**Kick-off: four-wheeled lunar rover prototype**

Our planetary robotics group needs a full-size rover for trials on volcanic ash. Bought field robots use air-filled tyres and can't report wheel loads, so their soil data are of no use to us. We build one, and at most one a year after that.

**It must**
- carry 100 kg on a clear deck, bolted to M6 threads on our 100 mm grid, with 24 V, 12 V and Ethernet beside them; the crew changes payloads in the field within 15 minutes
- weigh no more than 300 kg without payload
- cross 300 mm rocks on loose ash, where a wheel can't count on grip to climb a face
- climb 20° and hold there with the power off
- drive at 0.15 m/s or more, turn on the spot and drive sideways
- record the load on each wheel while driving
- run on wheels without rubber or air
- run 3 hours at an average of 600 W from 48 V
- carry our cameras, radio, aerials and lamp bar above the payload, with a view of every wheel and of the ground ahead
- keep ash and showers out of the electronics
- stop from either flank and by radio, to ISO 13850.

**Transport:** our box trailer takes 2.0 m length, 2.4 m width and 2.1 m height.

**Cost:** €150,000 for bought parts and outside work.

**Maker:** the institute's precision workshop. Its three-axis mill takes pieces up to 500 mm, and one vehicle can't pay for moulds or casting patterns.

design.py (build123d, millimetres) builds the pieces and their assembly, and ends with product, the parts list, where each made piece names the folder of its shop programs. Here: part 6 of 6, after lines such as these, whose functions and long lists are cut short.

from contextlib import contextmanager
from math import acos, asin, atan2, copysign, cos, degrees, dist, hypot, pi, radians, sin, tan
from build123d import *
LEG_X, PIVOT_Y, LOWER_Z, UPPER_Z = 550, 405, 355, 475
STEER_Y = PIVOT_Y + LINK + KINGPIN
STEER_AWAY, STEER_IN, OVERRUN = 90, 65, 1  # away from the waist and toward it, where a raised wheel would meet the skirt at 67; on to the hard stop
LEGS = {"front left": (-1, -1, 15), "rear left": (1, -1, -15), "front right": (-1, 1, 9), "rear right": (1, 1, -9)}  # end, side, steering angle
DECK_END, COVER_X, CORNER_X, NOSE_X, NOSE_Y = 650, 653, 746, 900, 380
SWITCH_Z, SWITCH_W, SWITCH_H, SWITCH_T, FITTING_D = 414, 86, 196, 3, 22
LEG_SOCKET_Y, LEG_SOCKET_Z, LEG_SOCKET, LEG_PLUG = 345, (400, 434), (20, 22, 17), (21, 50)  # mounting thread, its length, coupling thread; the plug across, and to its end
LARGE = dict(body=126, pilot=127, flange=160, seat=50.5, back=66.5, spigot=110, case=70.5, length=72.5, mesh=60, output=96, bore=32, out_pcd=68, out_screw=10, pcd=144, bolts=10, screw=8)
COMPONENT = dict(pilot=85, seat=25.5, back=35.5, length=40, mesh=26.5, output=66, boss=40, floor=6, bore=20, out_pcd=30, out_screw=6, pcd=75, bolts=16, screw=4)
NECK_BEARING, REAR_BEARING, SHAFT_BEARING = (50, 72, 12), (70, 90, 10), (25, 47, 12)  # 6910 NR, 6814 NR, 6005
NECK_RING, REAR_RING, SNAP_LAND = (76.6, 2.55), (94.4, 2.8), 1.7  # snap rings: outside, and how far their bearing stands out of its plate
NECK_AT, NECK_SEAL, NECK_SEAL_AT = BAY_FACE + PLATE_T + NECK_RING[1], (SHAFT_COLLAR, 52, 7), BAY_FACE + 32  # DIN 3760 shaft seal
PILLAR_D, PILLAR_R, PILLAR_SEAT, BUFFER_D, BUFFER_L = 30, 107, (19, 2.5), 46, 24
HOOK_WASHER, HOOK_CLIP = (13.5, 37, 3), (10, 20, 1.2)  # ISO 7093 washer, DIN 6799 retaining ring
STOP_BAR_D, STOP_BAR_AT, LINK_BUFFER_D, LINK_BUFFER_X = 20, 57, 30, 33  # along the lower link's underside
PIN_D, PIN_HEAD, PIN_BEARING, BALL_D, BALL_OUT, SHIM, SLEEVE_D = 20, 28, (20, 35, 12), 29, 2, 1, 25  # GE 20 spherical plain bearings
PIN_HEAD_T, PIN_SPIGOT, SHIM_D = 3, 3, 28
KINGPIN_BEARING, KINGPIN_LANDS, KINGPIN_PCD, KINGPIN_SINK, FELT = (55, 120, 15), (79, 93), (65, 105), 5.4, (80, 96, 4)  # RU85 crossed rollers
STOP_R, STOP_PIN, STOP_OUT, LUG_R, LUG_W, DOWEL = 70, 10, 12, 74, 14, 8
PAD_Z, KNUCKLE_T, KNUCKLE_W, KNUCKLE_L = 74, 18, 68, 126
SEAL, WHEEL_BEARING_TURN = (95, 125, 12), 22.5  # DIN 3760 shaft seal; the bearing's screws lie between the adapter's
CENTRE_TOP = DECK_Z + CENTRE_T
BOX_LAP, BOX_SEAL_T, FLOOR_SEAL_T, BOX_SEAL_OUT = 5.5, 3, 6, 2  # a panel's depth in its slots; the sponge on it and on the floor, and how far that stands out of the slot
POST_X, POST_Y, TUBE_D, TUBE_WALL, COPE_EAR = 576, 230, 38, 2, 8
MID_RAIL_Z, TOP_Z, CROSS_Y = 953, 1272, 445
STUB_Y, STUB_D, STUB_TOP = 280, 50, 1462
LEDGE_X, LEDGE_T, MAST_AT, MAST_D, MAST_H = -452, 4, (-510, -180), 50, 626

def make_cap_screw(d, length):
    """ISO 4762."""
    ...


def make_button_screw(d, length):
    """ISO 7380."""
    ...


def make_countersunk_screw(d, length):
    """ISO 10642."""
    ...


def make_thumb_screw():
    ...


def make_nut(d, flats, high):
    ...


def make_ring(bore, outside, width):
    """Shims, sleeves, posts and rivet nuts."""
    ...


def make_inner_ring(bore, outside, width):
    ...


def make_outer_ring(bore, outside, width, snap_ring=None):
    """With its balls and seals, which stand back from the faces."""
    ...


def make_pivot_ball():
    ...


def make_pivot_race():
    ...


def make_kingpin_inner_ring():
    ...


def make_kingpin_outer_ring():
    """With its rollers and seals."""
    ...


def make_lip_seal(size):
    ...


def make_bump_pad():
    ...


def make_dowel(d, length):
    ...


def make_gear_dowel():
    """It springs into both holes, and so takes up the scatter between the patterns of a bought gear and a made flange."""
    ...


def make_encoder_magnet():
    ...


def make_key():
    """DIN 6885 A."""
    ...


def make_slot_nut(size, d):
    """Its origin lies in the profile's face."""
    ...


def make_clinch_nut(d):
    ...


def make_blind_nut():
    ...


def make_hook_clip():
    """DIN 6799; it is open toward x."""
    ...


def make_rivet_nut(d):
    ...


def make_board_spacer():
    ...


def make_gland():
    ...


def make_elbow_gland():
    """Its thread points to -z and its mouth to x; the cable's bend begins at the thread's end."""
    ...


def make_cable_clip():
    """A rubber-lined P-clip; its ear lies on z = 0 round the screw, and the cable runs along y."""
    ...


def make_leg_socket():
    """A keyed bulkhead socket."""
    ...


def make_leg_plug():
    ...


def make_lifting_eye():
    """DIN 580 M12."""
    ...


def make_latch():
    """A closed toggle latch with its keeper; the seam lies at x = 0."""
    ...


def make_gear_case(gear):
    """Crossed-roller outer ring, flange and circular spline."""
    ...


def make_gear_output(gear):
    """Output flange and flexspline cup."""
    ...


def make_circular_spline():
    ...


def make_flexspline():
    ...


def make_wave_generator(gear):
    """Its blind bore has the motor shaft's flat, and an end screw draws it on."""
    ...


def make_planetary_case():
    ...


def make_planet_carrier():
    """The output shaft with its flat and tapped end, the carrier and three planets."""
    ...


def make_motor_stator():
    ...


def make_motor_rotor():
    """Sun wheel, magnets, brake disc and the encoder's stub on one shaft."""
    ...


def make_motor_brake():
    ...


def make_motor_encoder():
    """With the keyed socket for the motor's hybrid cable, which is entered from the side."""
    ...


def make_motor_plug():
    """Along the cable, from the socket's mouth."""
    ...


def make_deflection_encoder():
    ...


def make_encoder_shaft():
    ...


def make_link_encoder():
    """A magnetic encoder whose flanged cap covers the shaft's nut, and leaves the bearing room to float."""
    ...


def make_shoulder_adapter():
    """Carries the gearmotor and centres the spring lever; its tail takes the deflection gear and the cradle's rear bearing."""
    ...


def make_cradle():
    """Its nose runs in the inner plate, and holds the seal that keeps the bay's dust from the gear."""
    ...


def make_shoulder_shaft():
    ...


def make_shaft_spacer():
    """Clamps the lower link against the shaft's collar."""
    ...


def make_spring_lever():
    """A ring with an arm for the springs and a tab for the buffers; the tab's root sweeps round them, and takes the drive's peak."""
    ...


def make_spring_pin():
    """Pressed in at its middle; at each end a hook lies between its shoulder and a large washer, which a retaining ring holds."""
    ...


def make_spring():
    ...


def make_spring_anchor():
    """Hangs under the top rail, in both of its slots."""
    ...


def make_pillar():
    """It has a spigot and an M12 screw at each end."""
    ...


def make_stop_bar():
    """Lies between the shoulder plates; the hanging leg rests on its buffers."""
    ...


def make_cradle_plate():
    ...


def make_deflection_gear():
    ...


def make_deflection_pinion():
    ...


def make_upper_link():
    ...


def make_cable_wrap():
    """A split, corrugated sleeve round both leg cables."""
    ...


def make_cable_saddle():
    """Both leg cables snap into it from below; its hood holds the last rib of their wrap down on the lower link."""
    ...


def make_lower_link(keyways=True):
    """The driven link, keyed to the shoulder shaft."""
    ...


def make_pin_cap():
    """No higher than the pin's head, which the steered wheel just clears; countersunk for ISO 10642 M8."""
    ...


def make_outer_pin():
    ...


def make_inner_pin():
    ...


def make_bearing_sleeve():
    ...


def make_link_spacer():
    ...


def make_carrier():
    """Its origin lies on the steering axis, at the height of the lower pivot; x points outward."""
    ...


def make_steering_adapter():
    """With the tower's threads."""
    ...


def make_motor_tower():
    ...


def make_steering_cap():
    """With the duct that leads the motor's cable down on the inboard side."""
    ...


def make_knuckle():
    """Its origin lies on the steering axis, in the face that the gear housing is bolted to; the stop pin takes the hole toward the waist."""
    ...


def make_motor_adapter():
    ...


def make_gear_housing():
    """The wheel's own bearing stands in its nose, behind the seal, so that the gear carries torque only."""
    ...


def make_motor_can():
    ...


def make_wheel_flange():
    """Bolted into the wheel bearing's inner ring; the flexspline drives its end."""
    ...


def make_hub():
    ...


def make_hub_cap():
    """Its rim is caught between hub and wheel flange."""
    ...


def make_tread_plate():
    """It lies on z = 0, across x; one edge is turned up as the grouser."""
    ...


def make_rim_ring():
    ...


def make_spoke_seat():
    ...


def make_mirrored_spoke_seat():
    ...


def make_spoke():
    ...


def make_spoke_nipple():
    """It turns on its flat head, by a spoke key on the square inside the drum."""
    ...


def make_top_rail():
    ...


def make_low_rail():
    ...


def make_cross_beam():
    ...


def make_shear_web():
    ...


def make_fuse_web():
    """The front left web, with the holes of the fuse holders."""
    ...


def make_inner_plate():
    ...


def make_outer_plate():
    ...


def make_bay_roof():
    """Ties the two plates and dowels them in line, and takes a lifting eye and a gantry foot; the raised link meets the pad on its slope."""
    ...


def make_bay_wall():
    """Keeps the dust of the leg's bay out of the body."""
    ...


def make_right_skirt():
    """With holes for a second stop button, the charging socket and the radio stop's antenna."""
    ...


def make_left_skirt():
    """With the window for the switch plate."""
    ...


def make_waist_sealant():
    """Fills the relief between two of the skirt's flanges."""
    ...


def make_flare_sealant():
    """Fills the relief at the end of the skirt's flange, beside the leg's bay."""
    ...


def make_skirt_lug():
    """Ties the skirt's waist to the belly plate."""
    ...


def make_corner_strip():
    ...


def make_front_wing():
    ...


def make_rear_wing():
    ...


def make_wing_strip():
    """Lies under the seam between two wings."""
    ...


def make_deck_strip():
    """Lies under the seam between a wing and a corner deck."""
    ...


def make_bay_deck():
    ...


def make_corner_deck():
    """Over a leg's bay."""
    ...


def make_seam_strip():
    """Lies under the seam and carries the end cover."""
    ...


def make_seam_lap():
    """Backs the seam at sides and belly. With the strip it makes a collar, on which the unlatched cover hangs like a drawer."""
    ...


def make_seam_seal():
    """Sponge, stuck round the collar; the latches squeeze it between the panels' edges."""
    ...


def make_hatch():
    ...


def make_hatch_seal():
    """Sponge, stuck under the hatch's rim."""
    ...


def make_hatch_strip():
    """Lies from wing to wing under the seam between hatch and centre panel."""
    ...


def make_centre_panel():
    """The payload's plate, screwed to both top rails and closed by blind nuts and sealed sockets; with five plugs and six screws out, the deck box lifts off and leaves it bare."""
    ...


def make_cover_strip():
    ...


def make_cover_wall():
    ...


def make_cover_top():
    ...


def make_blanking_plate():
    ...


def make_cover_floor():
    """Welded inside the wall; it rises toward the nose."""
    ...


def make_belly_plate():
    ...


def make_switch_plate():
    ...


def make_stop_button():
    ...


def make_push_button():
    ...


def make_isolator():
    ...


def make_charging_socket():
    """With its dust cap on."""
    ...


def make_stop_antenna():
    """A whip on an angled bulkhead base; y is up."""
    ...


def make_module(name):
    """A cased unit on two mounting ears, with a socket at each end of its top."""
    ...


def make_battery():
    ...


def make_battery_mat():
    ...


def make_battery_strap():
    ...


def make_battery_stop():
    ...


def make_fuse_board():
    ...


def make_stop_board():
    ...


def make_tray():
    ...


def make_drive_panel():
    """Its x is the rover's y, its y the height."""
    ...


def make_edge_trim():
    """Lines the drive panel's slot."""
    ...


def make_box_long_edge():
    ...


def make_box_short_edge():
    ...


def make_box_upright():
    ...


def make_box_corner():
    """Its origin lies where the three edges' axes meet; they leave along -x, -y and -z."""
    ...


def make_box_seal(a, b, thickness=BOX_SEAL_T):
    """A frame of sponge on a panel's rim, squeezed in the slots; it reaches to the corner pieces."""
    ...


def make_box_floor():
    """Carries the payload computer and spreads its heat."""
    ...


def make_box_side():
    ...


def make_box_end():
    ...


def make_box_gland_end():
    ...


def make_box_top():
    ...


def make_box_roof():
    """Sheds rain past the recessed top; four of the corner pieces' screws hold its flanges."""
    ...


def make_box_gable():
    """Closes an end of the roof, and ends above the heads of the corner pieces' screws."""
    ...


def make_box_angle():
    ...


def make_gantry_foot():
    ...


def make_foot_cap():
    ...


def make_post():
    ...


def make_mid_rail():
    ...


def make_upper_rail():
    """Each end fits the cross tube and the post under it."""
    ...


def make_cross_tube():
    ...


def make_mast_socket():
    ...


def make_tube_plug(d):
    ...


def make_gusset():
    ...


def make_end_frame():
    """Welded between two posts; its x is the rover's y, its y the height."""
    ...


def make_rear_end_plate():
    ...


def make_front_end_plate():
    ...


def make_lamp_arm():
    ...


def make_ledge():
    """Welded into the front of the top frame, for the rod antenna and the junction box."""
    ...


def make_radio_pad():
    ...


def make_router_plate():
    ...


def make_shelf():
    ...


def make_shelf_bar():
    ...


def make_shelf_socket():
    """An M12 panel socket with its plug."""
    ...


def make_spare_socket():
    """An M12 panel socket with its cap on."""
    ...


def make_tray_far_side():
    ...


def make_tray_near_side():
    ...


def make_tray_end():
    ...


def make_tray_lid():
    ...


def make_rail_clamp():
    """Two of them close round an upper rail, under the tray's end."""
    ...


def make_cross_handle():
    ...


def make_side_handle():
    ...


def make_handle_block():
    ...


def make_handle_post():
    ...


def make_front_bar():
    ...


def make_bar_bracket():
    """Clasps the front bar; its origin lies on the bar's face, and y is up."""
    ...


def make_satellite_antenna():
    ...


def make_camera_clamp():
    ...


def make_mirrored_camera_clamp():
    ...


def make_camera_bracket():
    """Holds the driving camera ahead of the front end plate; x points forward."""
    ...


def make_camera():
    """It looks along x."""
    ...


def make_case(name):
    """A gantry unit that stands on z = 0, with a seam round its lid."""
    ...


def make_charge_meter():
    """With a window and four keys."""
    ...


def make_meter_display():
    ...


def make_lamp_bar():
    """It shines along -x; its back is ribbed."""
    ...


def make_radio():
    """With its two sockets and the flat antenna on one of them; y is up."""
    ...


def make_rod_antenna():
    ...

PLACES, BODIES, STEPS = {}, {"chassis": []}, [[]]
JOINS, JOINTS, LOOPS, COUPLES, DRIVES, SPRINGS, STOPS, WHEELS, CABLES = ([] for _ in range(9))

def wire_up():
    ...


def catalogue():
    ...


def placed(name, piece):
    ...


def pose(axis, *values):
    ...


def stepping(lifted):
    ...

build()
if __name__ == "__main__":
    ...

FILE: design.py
    wire_up()
    assembly = Compound(children=[
        *placed("Low rail", make_low_rail()),  # Low rail
        *placed("Top rail", make_top_rail()),  # Top rail
        *placed("Spring anchor", make_spring_anchor()),  # Spring anchor
        *placed("Spring pin", make_spring_pin()),  # Spring pin
        *placed("Cross beam", make_cross_beam()),  # Cross beam
        *placed("Inner plate", make_inner_plate()),  # Inner plate
        *placed("Bay roof", make_bay_roof()),  # Bay roof
        *placed("Bump pad", make_bump_pad()),  # Bump pad
        *placed("Stop bar", make_stop_bar()),  # Stop bar
        *placed("Link buffer", make_ring(STOP_BAR_D + 0.1, LINK_BUFFER_D, BUFFER_L)),  # Link buffer
        *placed("Bay wall", make_bay_wall()),  # Bay wall
        *placed("Outer plate", make_outer_plate()),  # Outer plate
        *placed("Shear web", make_shear_web()),  # Shear web
        *placed("Fuse web", make_fuse_web()),  # Fuse web
        *placed("Leg socket", make_leg_socket()),  # Leg socket
        *placed("Leg plug", make_leg_plug()),  # Leg plug
        *placed("Cable gland", make_gland()),  # Cable gland
        *placed("Lower link", make_lower_link()),  # Lower link
        *placed("Bearing sleeve", make_bearing_sleeve()),  # Bearing sleeve
        *placed("Pivot bearing inner ring", make_pivot_ball()),  # Pivot bearing inner ring
        *placed("Pivot bearing outer ring", make_pivot_race()),  # Pivot bearing outer ring
        *placed("Cable saddle", make_cable_saddle()),  # Cable saddle
        *placed("Cable wrap", make_cable_wrap()),  # Cable wrap
        *placed("Cable clip", make_cable_clip()),  # Cable clip
        *placed("Shoulder gear case", make_gear_case(LARGE)),  # Shoulder gear case
        *placed("Shoulder gear output", make_gear_output(LARGE)),  # Shoulder gear output
        *placed("Shoulder wave generator", make_wave_generator(LARGE)),  # Shoulder wave generator
        *placed("Shoulder shaft", make_shoulder_shaft()),  # Shoulder shaft
        *placed("Cradle", make_cradle()),  # Cradle
        *placed("Shoulder seal", make_lip_seal(NECK_SEAL)),  # Shoulder seal
        *placed("Neck bearing inner ring", make_inner_ring(*NECK_BEARING)),  # Neck bearing inner ring
        *placed("Neck bearing outer ring", make_outer_ring(*NECK_BEARING, NECK_RING)),  # Neck bearing outer ring
        *placed("Key", make_key()),  # Key
        *placed("Planetary case", make_planetary_case()),  # Planetary case
        *placed("Planet carrier", make_planet_carrier()),  # Planet carrier
        *placed("Motor stator", make_motor_stator()),  # Motor stator
        *placed("Motor rotor", make_motor_rotor()),  # Motor rotor
        *placed("Motor brake", make_motor_brake()),  # Motor brake
        *placed("Motor encoder", make_motor_encoder()),  # Motor encoder
        *placed("Motor plug", make_motor_plug()),  # Motor plug
        *placed("Shoulder planetary case", make_planetary_case()),  # Shoulder planetary case
        *placed("Shoulder planet carrier", make_planet_carrier()),  # Shoulder planet carrier
        *placed("Shoulder motor stator", make_motor_stator()),  # Shoulder motor stator
        *placed("Shoulder motor rotor", make_motor_rotor()),  # Shoulder motor rotor
        *placed("Shoulder motor brake", make_motor_brake()),  # Shoulder motor brake
        *placed("Shoulder motor encoder", make_motor_encoder()),  # Shoulder motor encoder
        *placed("Shoulder adapter", make_shoulder_adapter()),  # Shoulder adapter
        *placed("Spring lever", make_spring_lever()),  # Spring lever
        *placed("Deflection gear", make_deflection_gear()),  # Deflection gear
        *placed("Rear bearing inner ring", make_inner_ring(*REAR_BEARING)),  # Rear bearing inner ring
        *placed("Rear bearing outer ring", make_outer_ring(*REAR_BEARING, REAR_RING)),  # Rear bearing outer ring
        *placed("Shaft spacer", make_shaft_spacer()),  # Shaft spacer
        *placed("Shaft bearing inner ring", make_inner_ring(*SHAFT_BEARING)),  # Shaft bearing inner ring
        *placed("Shaft bearing outer ring", make_outer_ring(*SHAFT_BEARING)),  # Shaft bearing outer ring
        *placed("Encoder magnet", make_encoder_magnet()),  # Encoder magnet
        *placed("Link encoder", make_link_encoder()),  # Link encoder
        *placed("Pillar", make_pillar()),  # Pillar
        *placed("Buffer", make_ring(PILLAR_D + 0.1, BUFFER_D, BUFFER_L)),  # Buffer
        *placed("Cradle plate", make_cradle_plate()),  # Cradle plate
        *placed("Deflection encoder", make_deflection_encoder()),  # Deflection encoder
        *placed("Encoder shaft", make_encoder_shaft()),  # Encoder shaft
        *placed("Deflection pinion", make_deflection_pinion()),  # Deflection pinion
        *placed("Spring", make_spring()),  # Spring
        *placed("Hook washer", make_ring(*HOOK_WASHER)),  # Hook washer
        *placed("Hook clip", make_hook_clip()),  # Hook clip
        *placed("Upper link", make_upper_link()),  # Upper link
        *placed("Link spacer", make_link_spacer()),  # Link spacer
        *placed("Inner pin", make_inner_pin()),  # Inner pin
        *placed("Pin cap", make_pin_cap()),  # Pin cap
        *placed("Carrier", make_carrier()),  # Carrier
        *placed("Kingpin bearing inner ring", make_kingpin_inner_ring()),  # Kingpin bearing inner ring
        *placed("Kingpin bearing outer ring", make_kingpin_outer_ring()),  # Kingpin bearing outer ring
        *placed("Felt ring", make_ring(*FELT)),  # Felt ring
        *placed("Steering adapter", make_steering_adapter()),  # Steering adapter
        *placed("Lip seal", make_lip_seal(SEAL)),  # Lip seal
        *placed("Steering gear case", make_circular_spline()),  # Steering gear case
        *placed("Steering gear output", make_flexspline()),  # Steering gear output
        *placed("Steering wave generator", make_wave_generator(COMPONENT)),  # Steering wave generator
        *placed("Knuckle", make_knuckle()),  # Knuckle
        *placed("Stop pin", make_dowel(STOP_PIN, KNUCKLE_T + STOP_OUT)),  # Stop pin
        *placed("Gear dowel", make_gear_dowel()),  # Gear dowel
        *placed("Motor adapter", make_motor_adapter()),  # Motor adapter
        *placed("Motor tower", make_motor_tower()),  # Motor tower
        *placed("Steering cap", make_steering_cap()),  # Steering cap
        *placed("Gear housing", make_gear_housing()),  # Gear housing
        *placed("Wheel bearing inner ring", make_kingpin_inner_ring()),  # Wheel bearing inner ring
        *placed("Wheel bearing outer ring", make_kingpin_outer_ring()),  # Wheel bearing outer ring
        *placed("Drive gear case", make_circular_spline()),  # Drive gear case
        *placed("Drive gear output", make_flexspline()),  # Drive gear output
        *placed("Drive wave generator", make_wave_generator(COMPONENT)),  # Drive wave generator
        *placed("Wheel flange", make_wheel_flange()),  # Wheel flange
        *placed("Motor can", make_motor_can()),  # Motor can
        *placed("Elbow gland", make_elbow_gland()),  # Elbow gland
        *placed("Gland locknut", make_nut(16, 20, 3)),  # Gland locknut
        *placed("Outer pin", make_outer_pin()),  # Outer pin
        *placed("Tray", make_tray()),  # Tray
        *placed("Battery mat", make_battery_mat()),  # Battery mat
        *placed("Battery", make_battery()),  # Battery
        *placed("Battery strap", make_battery_strap()),  # Battery strap
        *placed("Battery stop", make_battery_stop()),  # Battery stop
        *placed("Main fuse", make_module("Main fuse")),  # Main fuse
        *placed("Contactor", make_module("Contactor")),  # Contactor
        *placed("Radio stop receiver", make_module("Radio stop receiver")),  # Radio stop receiver
        *placed("Converter 24 V", make_module("Converter 24 V")),  # Converter 24 V
        *placed("Converter 12 V", make_module("Converter 12 V")),  # Converter 12 V
        *placed("Converter 5 V", make_module("Converter 5 V")),  # Converter 5 V
        *placed("Computer", make_module("Computer")),  # Computer
        *placed("Inertial unit", make_module("Inertial unit")),  # Inertial unit
        *placed("Converter fuse", make_module("Converter fuse")),  # Converter fuse
        *placed("Charge fuse", make_module("Charge fuse")),  # Charge fuse
        *placed("Monitor fuse", make_module("Monitor fuse")),  # Monitor fuse
        *placed("Safety relay", make_module("Safety relay")),  # Safety relay
        *placed("Battery shunt", make_module("Battery shunt")),  # Battery shunt
        *placed("Network switch", make_module("Network switch")),  # Network switch
        *placed("Board spacer", make_board_spacer()),  # Board spacer
        *placed("Stop board", make_stop_board()),  # Stop board
        *placed("Drive panel", make_drive_panel()),  # Drive panel
        *placed("Edge trim", make_edge_trim()),  # Edge trim
        *placed("Servo drive", make_module("Servo drive")),  # Servo drive
        *placed("Fuse board", make_fuse_board()),  # Fuse board
        *placed("Charging socket", make_charging_socket()),  # Charging socket
        *placed("Belly plate", make_belly_plate()),  # Belly plate
        *placed("Right skirt", make_right_skirt()),  # Right skirt
        *placed("Stop antenna", make_stop_antenna()),  # Stop antenna
        *placed("Skirt lug", make_skirt_lug()),  # Skirt lug
        *placed("Left skirt", make_left_skirt()),  # Left skirt
        *placed("Waist sealant", make_waist_sealant()),  # Waist sealant
        *placed("Flare sealant", make_flare_sealant()),  # Flare sealant

        *placed("Switch plate", make_switch_plate()),  # Switch plate
        *placed("Stop button", make_stop_button()),  # Stop button
        *placed("Push button", make_push_button()),  # Push button
        *placed("Isolator", make_isolator()),  # Isolator
        *placed("Corner strip", make_corner_strip()),  # Corner strip
        *placed("Front wing", make_front_wing()),  # Front wing
        *placed("Rear wing", make_rear_wing()),  # Rear wing
        *placed("Wing strip", make_wing_strip()),  # Wing strip
        *placed("Deck strip", make_deck_strip()),  # Deck strip
        *placed("Seam strip", make_seam_strip()),  # Seam strip
        *placed("Seam lap", make_seam_lap()),  # Seam lap
        *placed("Seam seal", make_seam_seal()),  # Seam seal
        *placed("Bay deck", make_bay_deck()),  # Bay deck
        *placed("Corner deck", make_corner_deck()),  # Corner deck
        *placed("Cover wall", make_cover_wall()),  # Cover wall
        *placed("Cover floor", make_cover_floor()),  # Cover floor
        *placed("Cover top", make_cover_top()),  # Cover top
        *placed("Blanking plate", make_blanking_plate()),  # Blanking plate
        *placed("Latch", make_latch()),  # Latch
        *placed("Lifting eye", make_lifting_eye()),  # Lifting eye
        *placed("Hatch", make_hatch()),  # Hatch
        *placed("Centre panel", make_centre_panel()),  # Centre panel
        *placed("Hatch seal", make_hatch_seal()),  # Hatch seal
        *placed("Hatch strip", make_hatch_strip()),  # Hatch strip
        *placed("Payload socket", make_shelf_socket()),  # Payload socket
        *placed("Spare socket", make_spare_socket()),  # Spare socket
        *placed("Cover strip", make_cover_strip()),  # Cover strip
        *placed("Payload computer", make_module("Payload computer")),  # Payload computer
        *placed("Box long edge", make_box_long_edge()),  # Box long edge
        *placed("Box short edge", make_box_short_edge()),  # Box short edge
        *placed("Box upright", make_box_upright()),  # Box upright
        *placed("Box side", make_box_side()),  # Box side
        *placed("Box end", make_box_end()),  # Box end
        *placed("Box gland end", make_box_gland_end()),  # Box gland end
        *placed("Box roof", make_box_roof()),  # Box roof
        *placed("Box gable", make_box_gable()),  # Box gable
        *placed("Box top", make_box_top()),  # Box top
        *placed("Box floor", make_box_floor()),  # Box floor
        *placed("Box side seal", make_box_seal(0, 2)),  # Box side seal
        *placed("Box end seal", make_box_seal(1, 2)),  # Box end seal
        *placed("Box top seal", make_box_seal(0, 1)),  # Box top seal
        *placed("Box floor seal", make_box_seal(0, 1, FLOOR_SEAL_T)),  # Box floor seal
        *placed("Box corner", make_box_corner()),  # Box corner
        *placed("Box angle", make_box_angle()),  # Box angle
        *placed("Gantry foot", make_gantry_foot()),  # Gantry foot
        *placed("Post", make_post()),  # Post
        *placed("Mid rail", make_mid_rail()),  # Mid rail
        *placed("Upper rail", make_upper_rail()),  # Upper rail
        *placed("Cross tube", make_cross_tube()),  # Cross tube
        *placed("Gusset", make_gusset()),  # Gusset
        *placed("End frame", make_end_frame()),  # End frame
        *placed("Ledge", make_ledge()),  # Ledge
        *placed("Mast socket", make_mast_socket()),  # Mast socket
        *placed("Lamp arm", make_lamp_arm()),  # Lamp arm
        *placed("Radio pad", make_radio_pad()),  # Radio pad
        *placed("Router plate", make_router_plate()),  # Router plate
        *placed("Foot cap", make_foot_cap()),  # Foot cap
        *placed("Mast plug", make_tube_plug(STUB_D)),  # Mast plug
        *placed("Junction box", make_case("Junction box")),  # Junction box
        *placed("Front end plate", make_front_end_plate()),  # Front end plate
        *placed("Sensor hub", make_case("Sensor hub")),  # Sensor hub
        *placed("Radio injector", make_case("Radio injector")),  # Radio injector
        *placed("Rear end plate", make_rear_end_plate()),  # Rear end plate
        *placed("Ethernet switch", make_case("Ethernet switch")),  # Ethernet switch
        *placed("Router", make_case("Router")),  # Router
        *placed("Radio", make_radio()),  # Radio
        *placed("Rod antenna", make_rod_antenna()),  # Rod antenna
        *placed("Lamp bar", make_lamp_bar()),  # Lamp bar
        *placed("Camera clamp", make_camera_clamp()),  # Camera clamp
        *placed("Mirrored camera clamp", make_mirrored_camera_clamp()),  # Mirrored camera clamp
        *placed("Camera bracket", make_camera_bracket()),  # Camera bracket
        *placed("Camera", make_camera()),  # Camera
        *placed("Tube plug", make_tube_plug(TUBE_D)),  # Tube plug
        *placed("Shelf", make_shelf()),  # Shelf
        *placed("Shelf bar", make_shelf_bar()),  # Shelf bar
        *placed("Shelf socket", make_shelf_socket()),  # Shelf socket
        *placed("Rail clamp", make_rail_clamp()),  # Rail clamp
        *placed("Tray end", make_tray_end()),  # Tray end
        *placed("Tray near side", make_tray_near_side()),  # Tray near side
        *placed("Tray far side", make_tray_far_side()),  # Tray far side
        *placed("Tray converter", make_case("Tray converter")),  # Tray converter
        *placed("Charge meter", make_charge_meter()),  # Charge meter
        *placed("Meter display", make_meter_display()),  # Meter display
        *placed("Front bar", make_front_bar()),  # Front bar
        *placed("Bar bracket", make_bar_bracket()),  # Bar bracket
        *placed("Tray lid", make_tray_lid()),  # Tray lid
        *placed("Handle block", make_handle_block()),  # Handle block
        *placed("Handle post", make_handle_post()),  # Handle post
        *placed("Cross handle", make_cross_handle()),  # Cross handle
        *placed("Side handle", make_side_handle()),  # Side handle
        *placed("Satellite antenna", make_satellite_antenna()),  # Satellite antenna
        *placed("Rim ring", make_rim_ring()),  # Rim ring
        *placed("Tread plate", make_tread_plate()),  # Tread plate
        *placed("Spoke seat", make_spoke_seat()),  # Spoke seat
        *placed("Mirrored spoke seat", make_mirrored_spoke_seat()),  # Mirrored spoke seat
        *placed("Hub", make_hub()),  # Hub
        *placed("Spoke", make_spoke()),  # Spoke
        *placed("Spoke nipple", make_spoke_nipple()),  # Spoke nipple
        *placed("Hub cap", make_hub_cap()),  # Hub cap
        *placed("Antenna nut", make_nut(16, 24, 8)),  # Antenna nut
        *placed("Button screw M3x6", make_button_screw(3, 6)),  # Button screw M3x6
        *placed("Button screw M4x8", make_button_screw(4, 8)),  # Button screw M4x8
        *placed("Button screw M4x10", make_button_screw(4, 10)),  # Button screw M4x10
        *placed("Button screw M4x12", make_button_screw(4, 12)),  # Button screw M4x12
        *placed("Button screw M4x20", make_button_screw(4, 20)),  # Button screw M4x20
        *placed("Button screw M5x8", make_button_screw(5, 8)),  # Button screw M5x8
        *placed("Button screw M5x10", make_button_screw(5, 10)),  # Button screw M5x10
        *placed("Button screw M5x12", make_button_screw(5, 12)),  # Button screw M5x12
        *placed("Button screw M5x16", make_button_screw(5, 16)),  # Button screw M5x16
        *placed("Button screw M5x20", make_button_screw(5, 20)),  # Button screw M5x20
        *placed("Button screw M8x12", make_button_screw(8, 12)),  # Button screw M8x12
        *placed("Button screw M8x16", make_button_screw(8, 16)),  # Button screw M8x16
        *placed("Cap screw M3x6", make_cap_screw(3, 6)),  # Cap screw M3x6
        *placed("Cap screw M3x16", make_cap_screw(3, 16)),  # Cap screw M3x16
        *placed("Cap screw M4x8", make_cap_screw(4, 8)),  # Cap screw M4x8
        *placed("Cap screw M4x10", make_cap_screw(4, 10)),  # Cap screw M4x10
        *placed("Cap screw M4x12", make_cap_screw(4, 12)),  # Cap screw M4x12
        *placed("Cap screw M4x20", make_cap_screw(4, 20)),  # Cap screw M4x20
        *placed("Cap screw M5x12", make_cap_screw(5, 12)),  # Cap screw M5x12
        *placed("Cap screw M5x20", make_cap_screw(5, 20)),  # Cap screw M5x20
        *placed("Cap screw M5x25", make_cap_screw(5, 25)),  # Cap screw M5x25
        *placed("Cap screw M5x30", make_cap_screw(5, 30)),  # Cap screw M5x30
        *placed("Cap screw M5x55", make_cap_screw(5, 55)),  # Cap screw M5x55
        *placed("Cap screw M5x90", make_cap_screw(5, 90)),  # Cap screw M5x90
        *placed("Cap screw M5x120", make_cap_screw(5, 120)),  # Cap screw M5x120
        *placed("Cap screw M6x20", make_cap_screw(6, 20)),  # Cap screw M6x20
        *placed("Cap screw M8x18", make_cap_screw(8, 18)),  # Cap screw M8x18
        *placed("Cap screw M8x20", make_cap_screw(8, 20)),  # Cap screw M8x20
        *placed("Cap screw M8x25", make_cap_screw(8, 25)),  # Cap screw M8x25
        *placed("Cap screw M8x30", make_cap_screw(8, 30)),  # Cap screw M8x30
        *placed("Cap screw M8x35", make_cap_screw(8, 35)),  # Cap screw M8x35
        *placed("Cap screw M8x55", make_cap_screw(8, 55)),  # Cap screw M8x55
        *placed("Cap screw M10x25", make_cap_screw(10, 25)),  # Cap screw M10x25
        *placed("Cap screw M10x35", make_cap_screw(10, 35)),  # Cap screw M10x35
        *placed("Cap screw M12x30", make_cap_screw(12, 30)),  # Cap screw M12x30
        *placed("Clinch nut M3", make_clinch_nut(3)),  # Clinch nut M3
        *placed("Clinch nut M4", make_clinch_nut(4)),  # Clinch nut M4
        *placed("Clinch nut M5", make_clinch_nut(5)),  # Clinch nut M5
        *placed("Clinch nut M6", make_blind_nut()),  # Clinch nut M6
        *placed("Countersunk screw M5x16", make_countersunk_screw(5, 16)),  # Countersunk screw M5x16
        *placed("Countersunk screw M8x20", make_countersunk_screw(8, 20)),  # Countersunk screw M8x20
        *placed("Dowel", make_dowel(DOWEL, 20)),  # Dowel
        *placed("Locknut M5", make_nut(5, 8, 6.2)),  # Locknut M5
        *placed("Panel nut", make_nut(FITTING_D, 27, 4)),  # Panel nut
        *placed("Rivet nut M4", make_rivet_nut(4)),  # Rivet nut M4
        *placed("Rivet nut M5", make_rivet_nut(5)),  # Rivet nut M5
        *placed("Shaft nut", make_nut(20, 30, 10)),  # Shaft nut
        *placed("Shim", make_ring(PIN_D + 0.1, SHIM_D, SHIM)),  # Shim
        *placed("Slot nut 30 M4", make_slot_nut(30, 4)),  # Slot nut 30 M4
        *placed("Slot nut 30 M5", make_slot_nut(30, 5)),  # Slot nut 30 M5
        *placed("Slot nut 40 M5", make_slot_nut(40, 5)),  # Slot nut 40 M5
        *placed("Slot nut 40 M8", make_slot_nut(40, 8)),  # Slot nut 40 M8
        *placed("Socket nut", make_nut(12, 18, 6)),  # Socket nut
        *placed("Socket locknut", make_nut(LEG_SOCKET[0], 24, 4)),  # Socket locknut
        *placed("Thumb screw", make_thumb_screw()),  # Thumb screw
    ])
    straight = [-angle for _, _, angle in LEGS.values()]
    point_turn = [-angle - sx * sy * degrees(atan2(LEG_X, STEER_Y)) for sx, sy, angle in LEGS.values()]
    sideways = [-angle - sx * sy * STEER_AWAY for sx, sy, angle in LEGS.values()]
    level = pose("spring", 0, 0, 0, 0) | pose("shoulder", 0, 0, 0, 0)
    product = {
        "name": "Four-wheeled lunar rover prototype",
        "yearly": 1,
        "pieces": catalogue(),
        "bodies": BODIES,
        "joins": JOINS,
        "joints": JOINTS,
        "loops": LOOPS,
        "couples": COUPLES,
        "stops": STOPS,
        "springs": SPRINGS,
        "drives": DRIVES,
        "rolls": {"along": [-1, 0, 0], "wheels": WHEELS},
        "tools": [{"on": "Centre panel-1", "at": [0, 0, CENTRE_TOP], "payload_kg": 100}],
        # Rails. 48 V, 80 A: battery, main fuse, isolator; then through the contactor to two fuse boards, with 10 A for each of the twelve servo drives (5 A rated, 9 A at peak torque).
        #   The charging socket on the right skirt joins it through a 30 A fuse, between main fuse and isolator. Ahead of the contactor, so that the computers run on after a stop, a 15 A fuse
        #   feeds three converters: 24 V, 15 A (stop board, safety relay, radio stop receiver, both computers, gantry); 12 V, 12 A (the payload's outlets); 5 V, 5 A (inertial unit, network switch).
        #   Every return, the charger's too, passes the battery shunt. Its monitor is fed, and reads the pack, from the plus pole through a 1 A fuse and the 3 mm red leads, ahead of the isolator,
        #   so that it counts a charge with the rover off; it reports to the computer and on the 4 mm red lead to the meter. All four fuses lie under the hatch.
        # Four sealed sockets in the centre panel give 24 V, 12 V and Ethernet to the deck box's three plugged leads, and the monitor's signal to the meter's. The gantry's two other leads plug
        #   into the box's end, or, when a payload takes the box's place, into the deck. Two capped sockets there give 24 V and Ethernet a second time, for the payload;
        #   the network switch on the tray ties both Ethernet sockets to the computer.
        # The gantry's 8 mm lead has two 24 V pairs from the payload computer's outlets. One feeds the meter and the tray converter, whose 12 V, 5 A run switch, router, hub and injectors;
        #   the other is switched, and loops on to the junction box and the lamp bar.
        # Each motor, with its brake and encoder, has one hybrid cable to its own servo drive (15 A peak, brake output, encoder input). Steering and drive cables are plugged into
        #   sockets in the outer plate; the drive's runs unbroken through the gland in its can to the motor's plug. Link and deflection encoders reach the shoulder drive's second inputs on 4 mm cables.
        # Both stop buttons and the radio stop, whose whip stands on the right skirt, lie in each of two loops, which the stop board leads to the safety relay. It starts on the release
        #   of the start button, and only if the contactor's mirror contact is closed. Its three contacts feed the contactor's coil and the drives' two safe-torque-off inputs;
        #   without them the brakes close. Two CAN chains run from the computer, one to each end.
        # The inertial unit reports to the computer, and the satellite antennas to the router. Cameras, shelf sockets, router and radio hang on the Ethernet switch, which the blue lead
        #   ties to the payload computer.
        "cables": CABLES,
        "order": STEPS[0],
        "show": [
            {"move": pose("steering", *straight) | level, "seconds": 0.6},
            {"move": {"roll": 400}, "seconds": 0.8},
            *[{"move": legs | {"roll": roll + 400 * k}, "seconds": 0.45}
              for k, leg in enumerate(("front left", "front right", "rear left", "rear right")) for legs, roll in ((stepping(leg), 600), (level, 800))],
            {"move": pose("steering", *point_turn), "seconds": 0.7},
            {"move": pose("steering", *sideways), "seconds": 0.8},
        ],
        "carries": [{"on": ["Centre panel-1"], "newtons": 1000}],
        "spec": {"grams": 300000, "size": [2 * NOSE_X, None, TOP_Z + LEDGE_T / 2 + MAST_H], "volts": 48, "watts": 600, "run_hours": 3},
    }
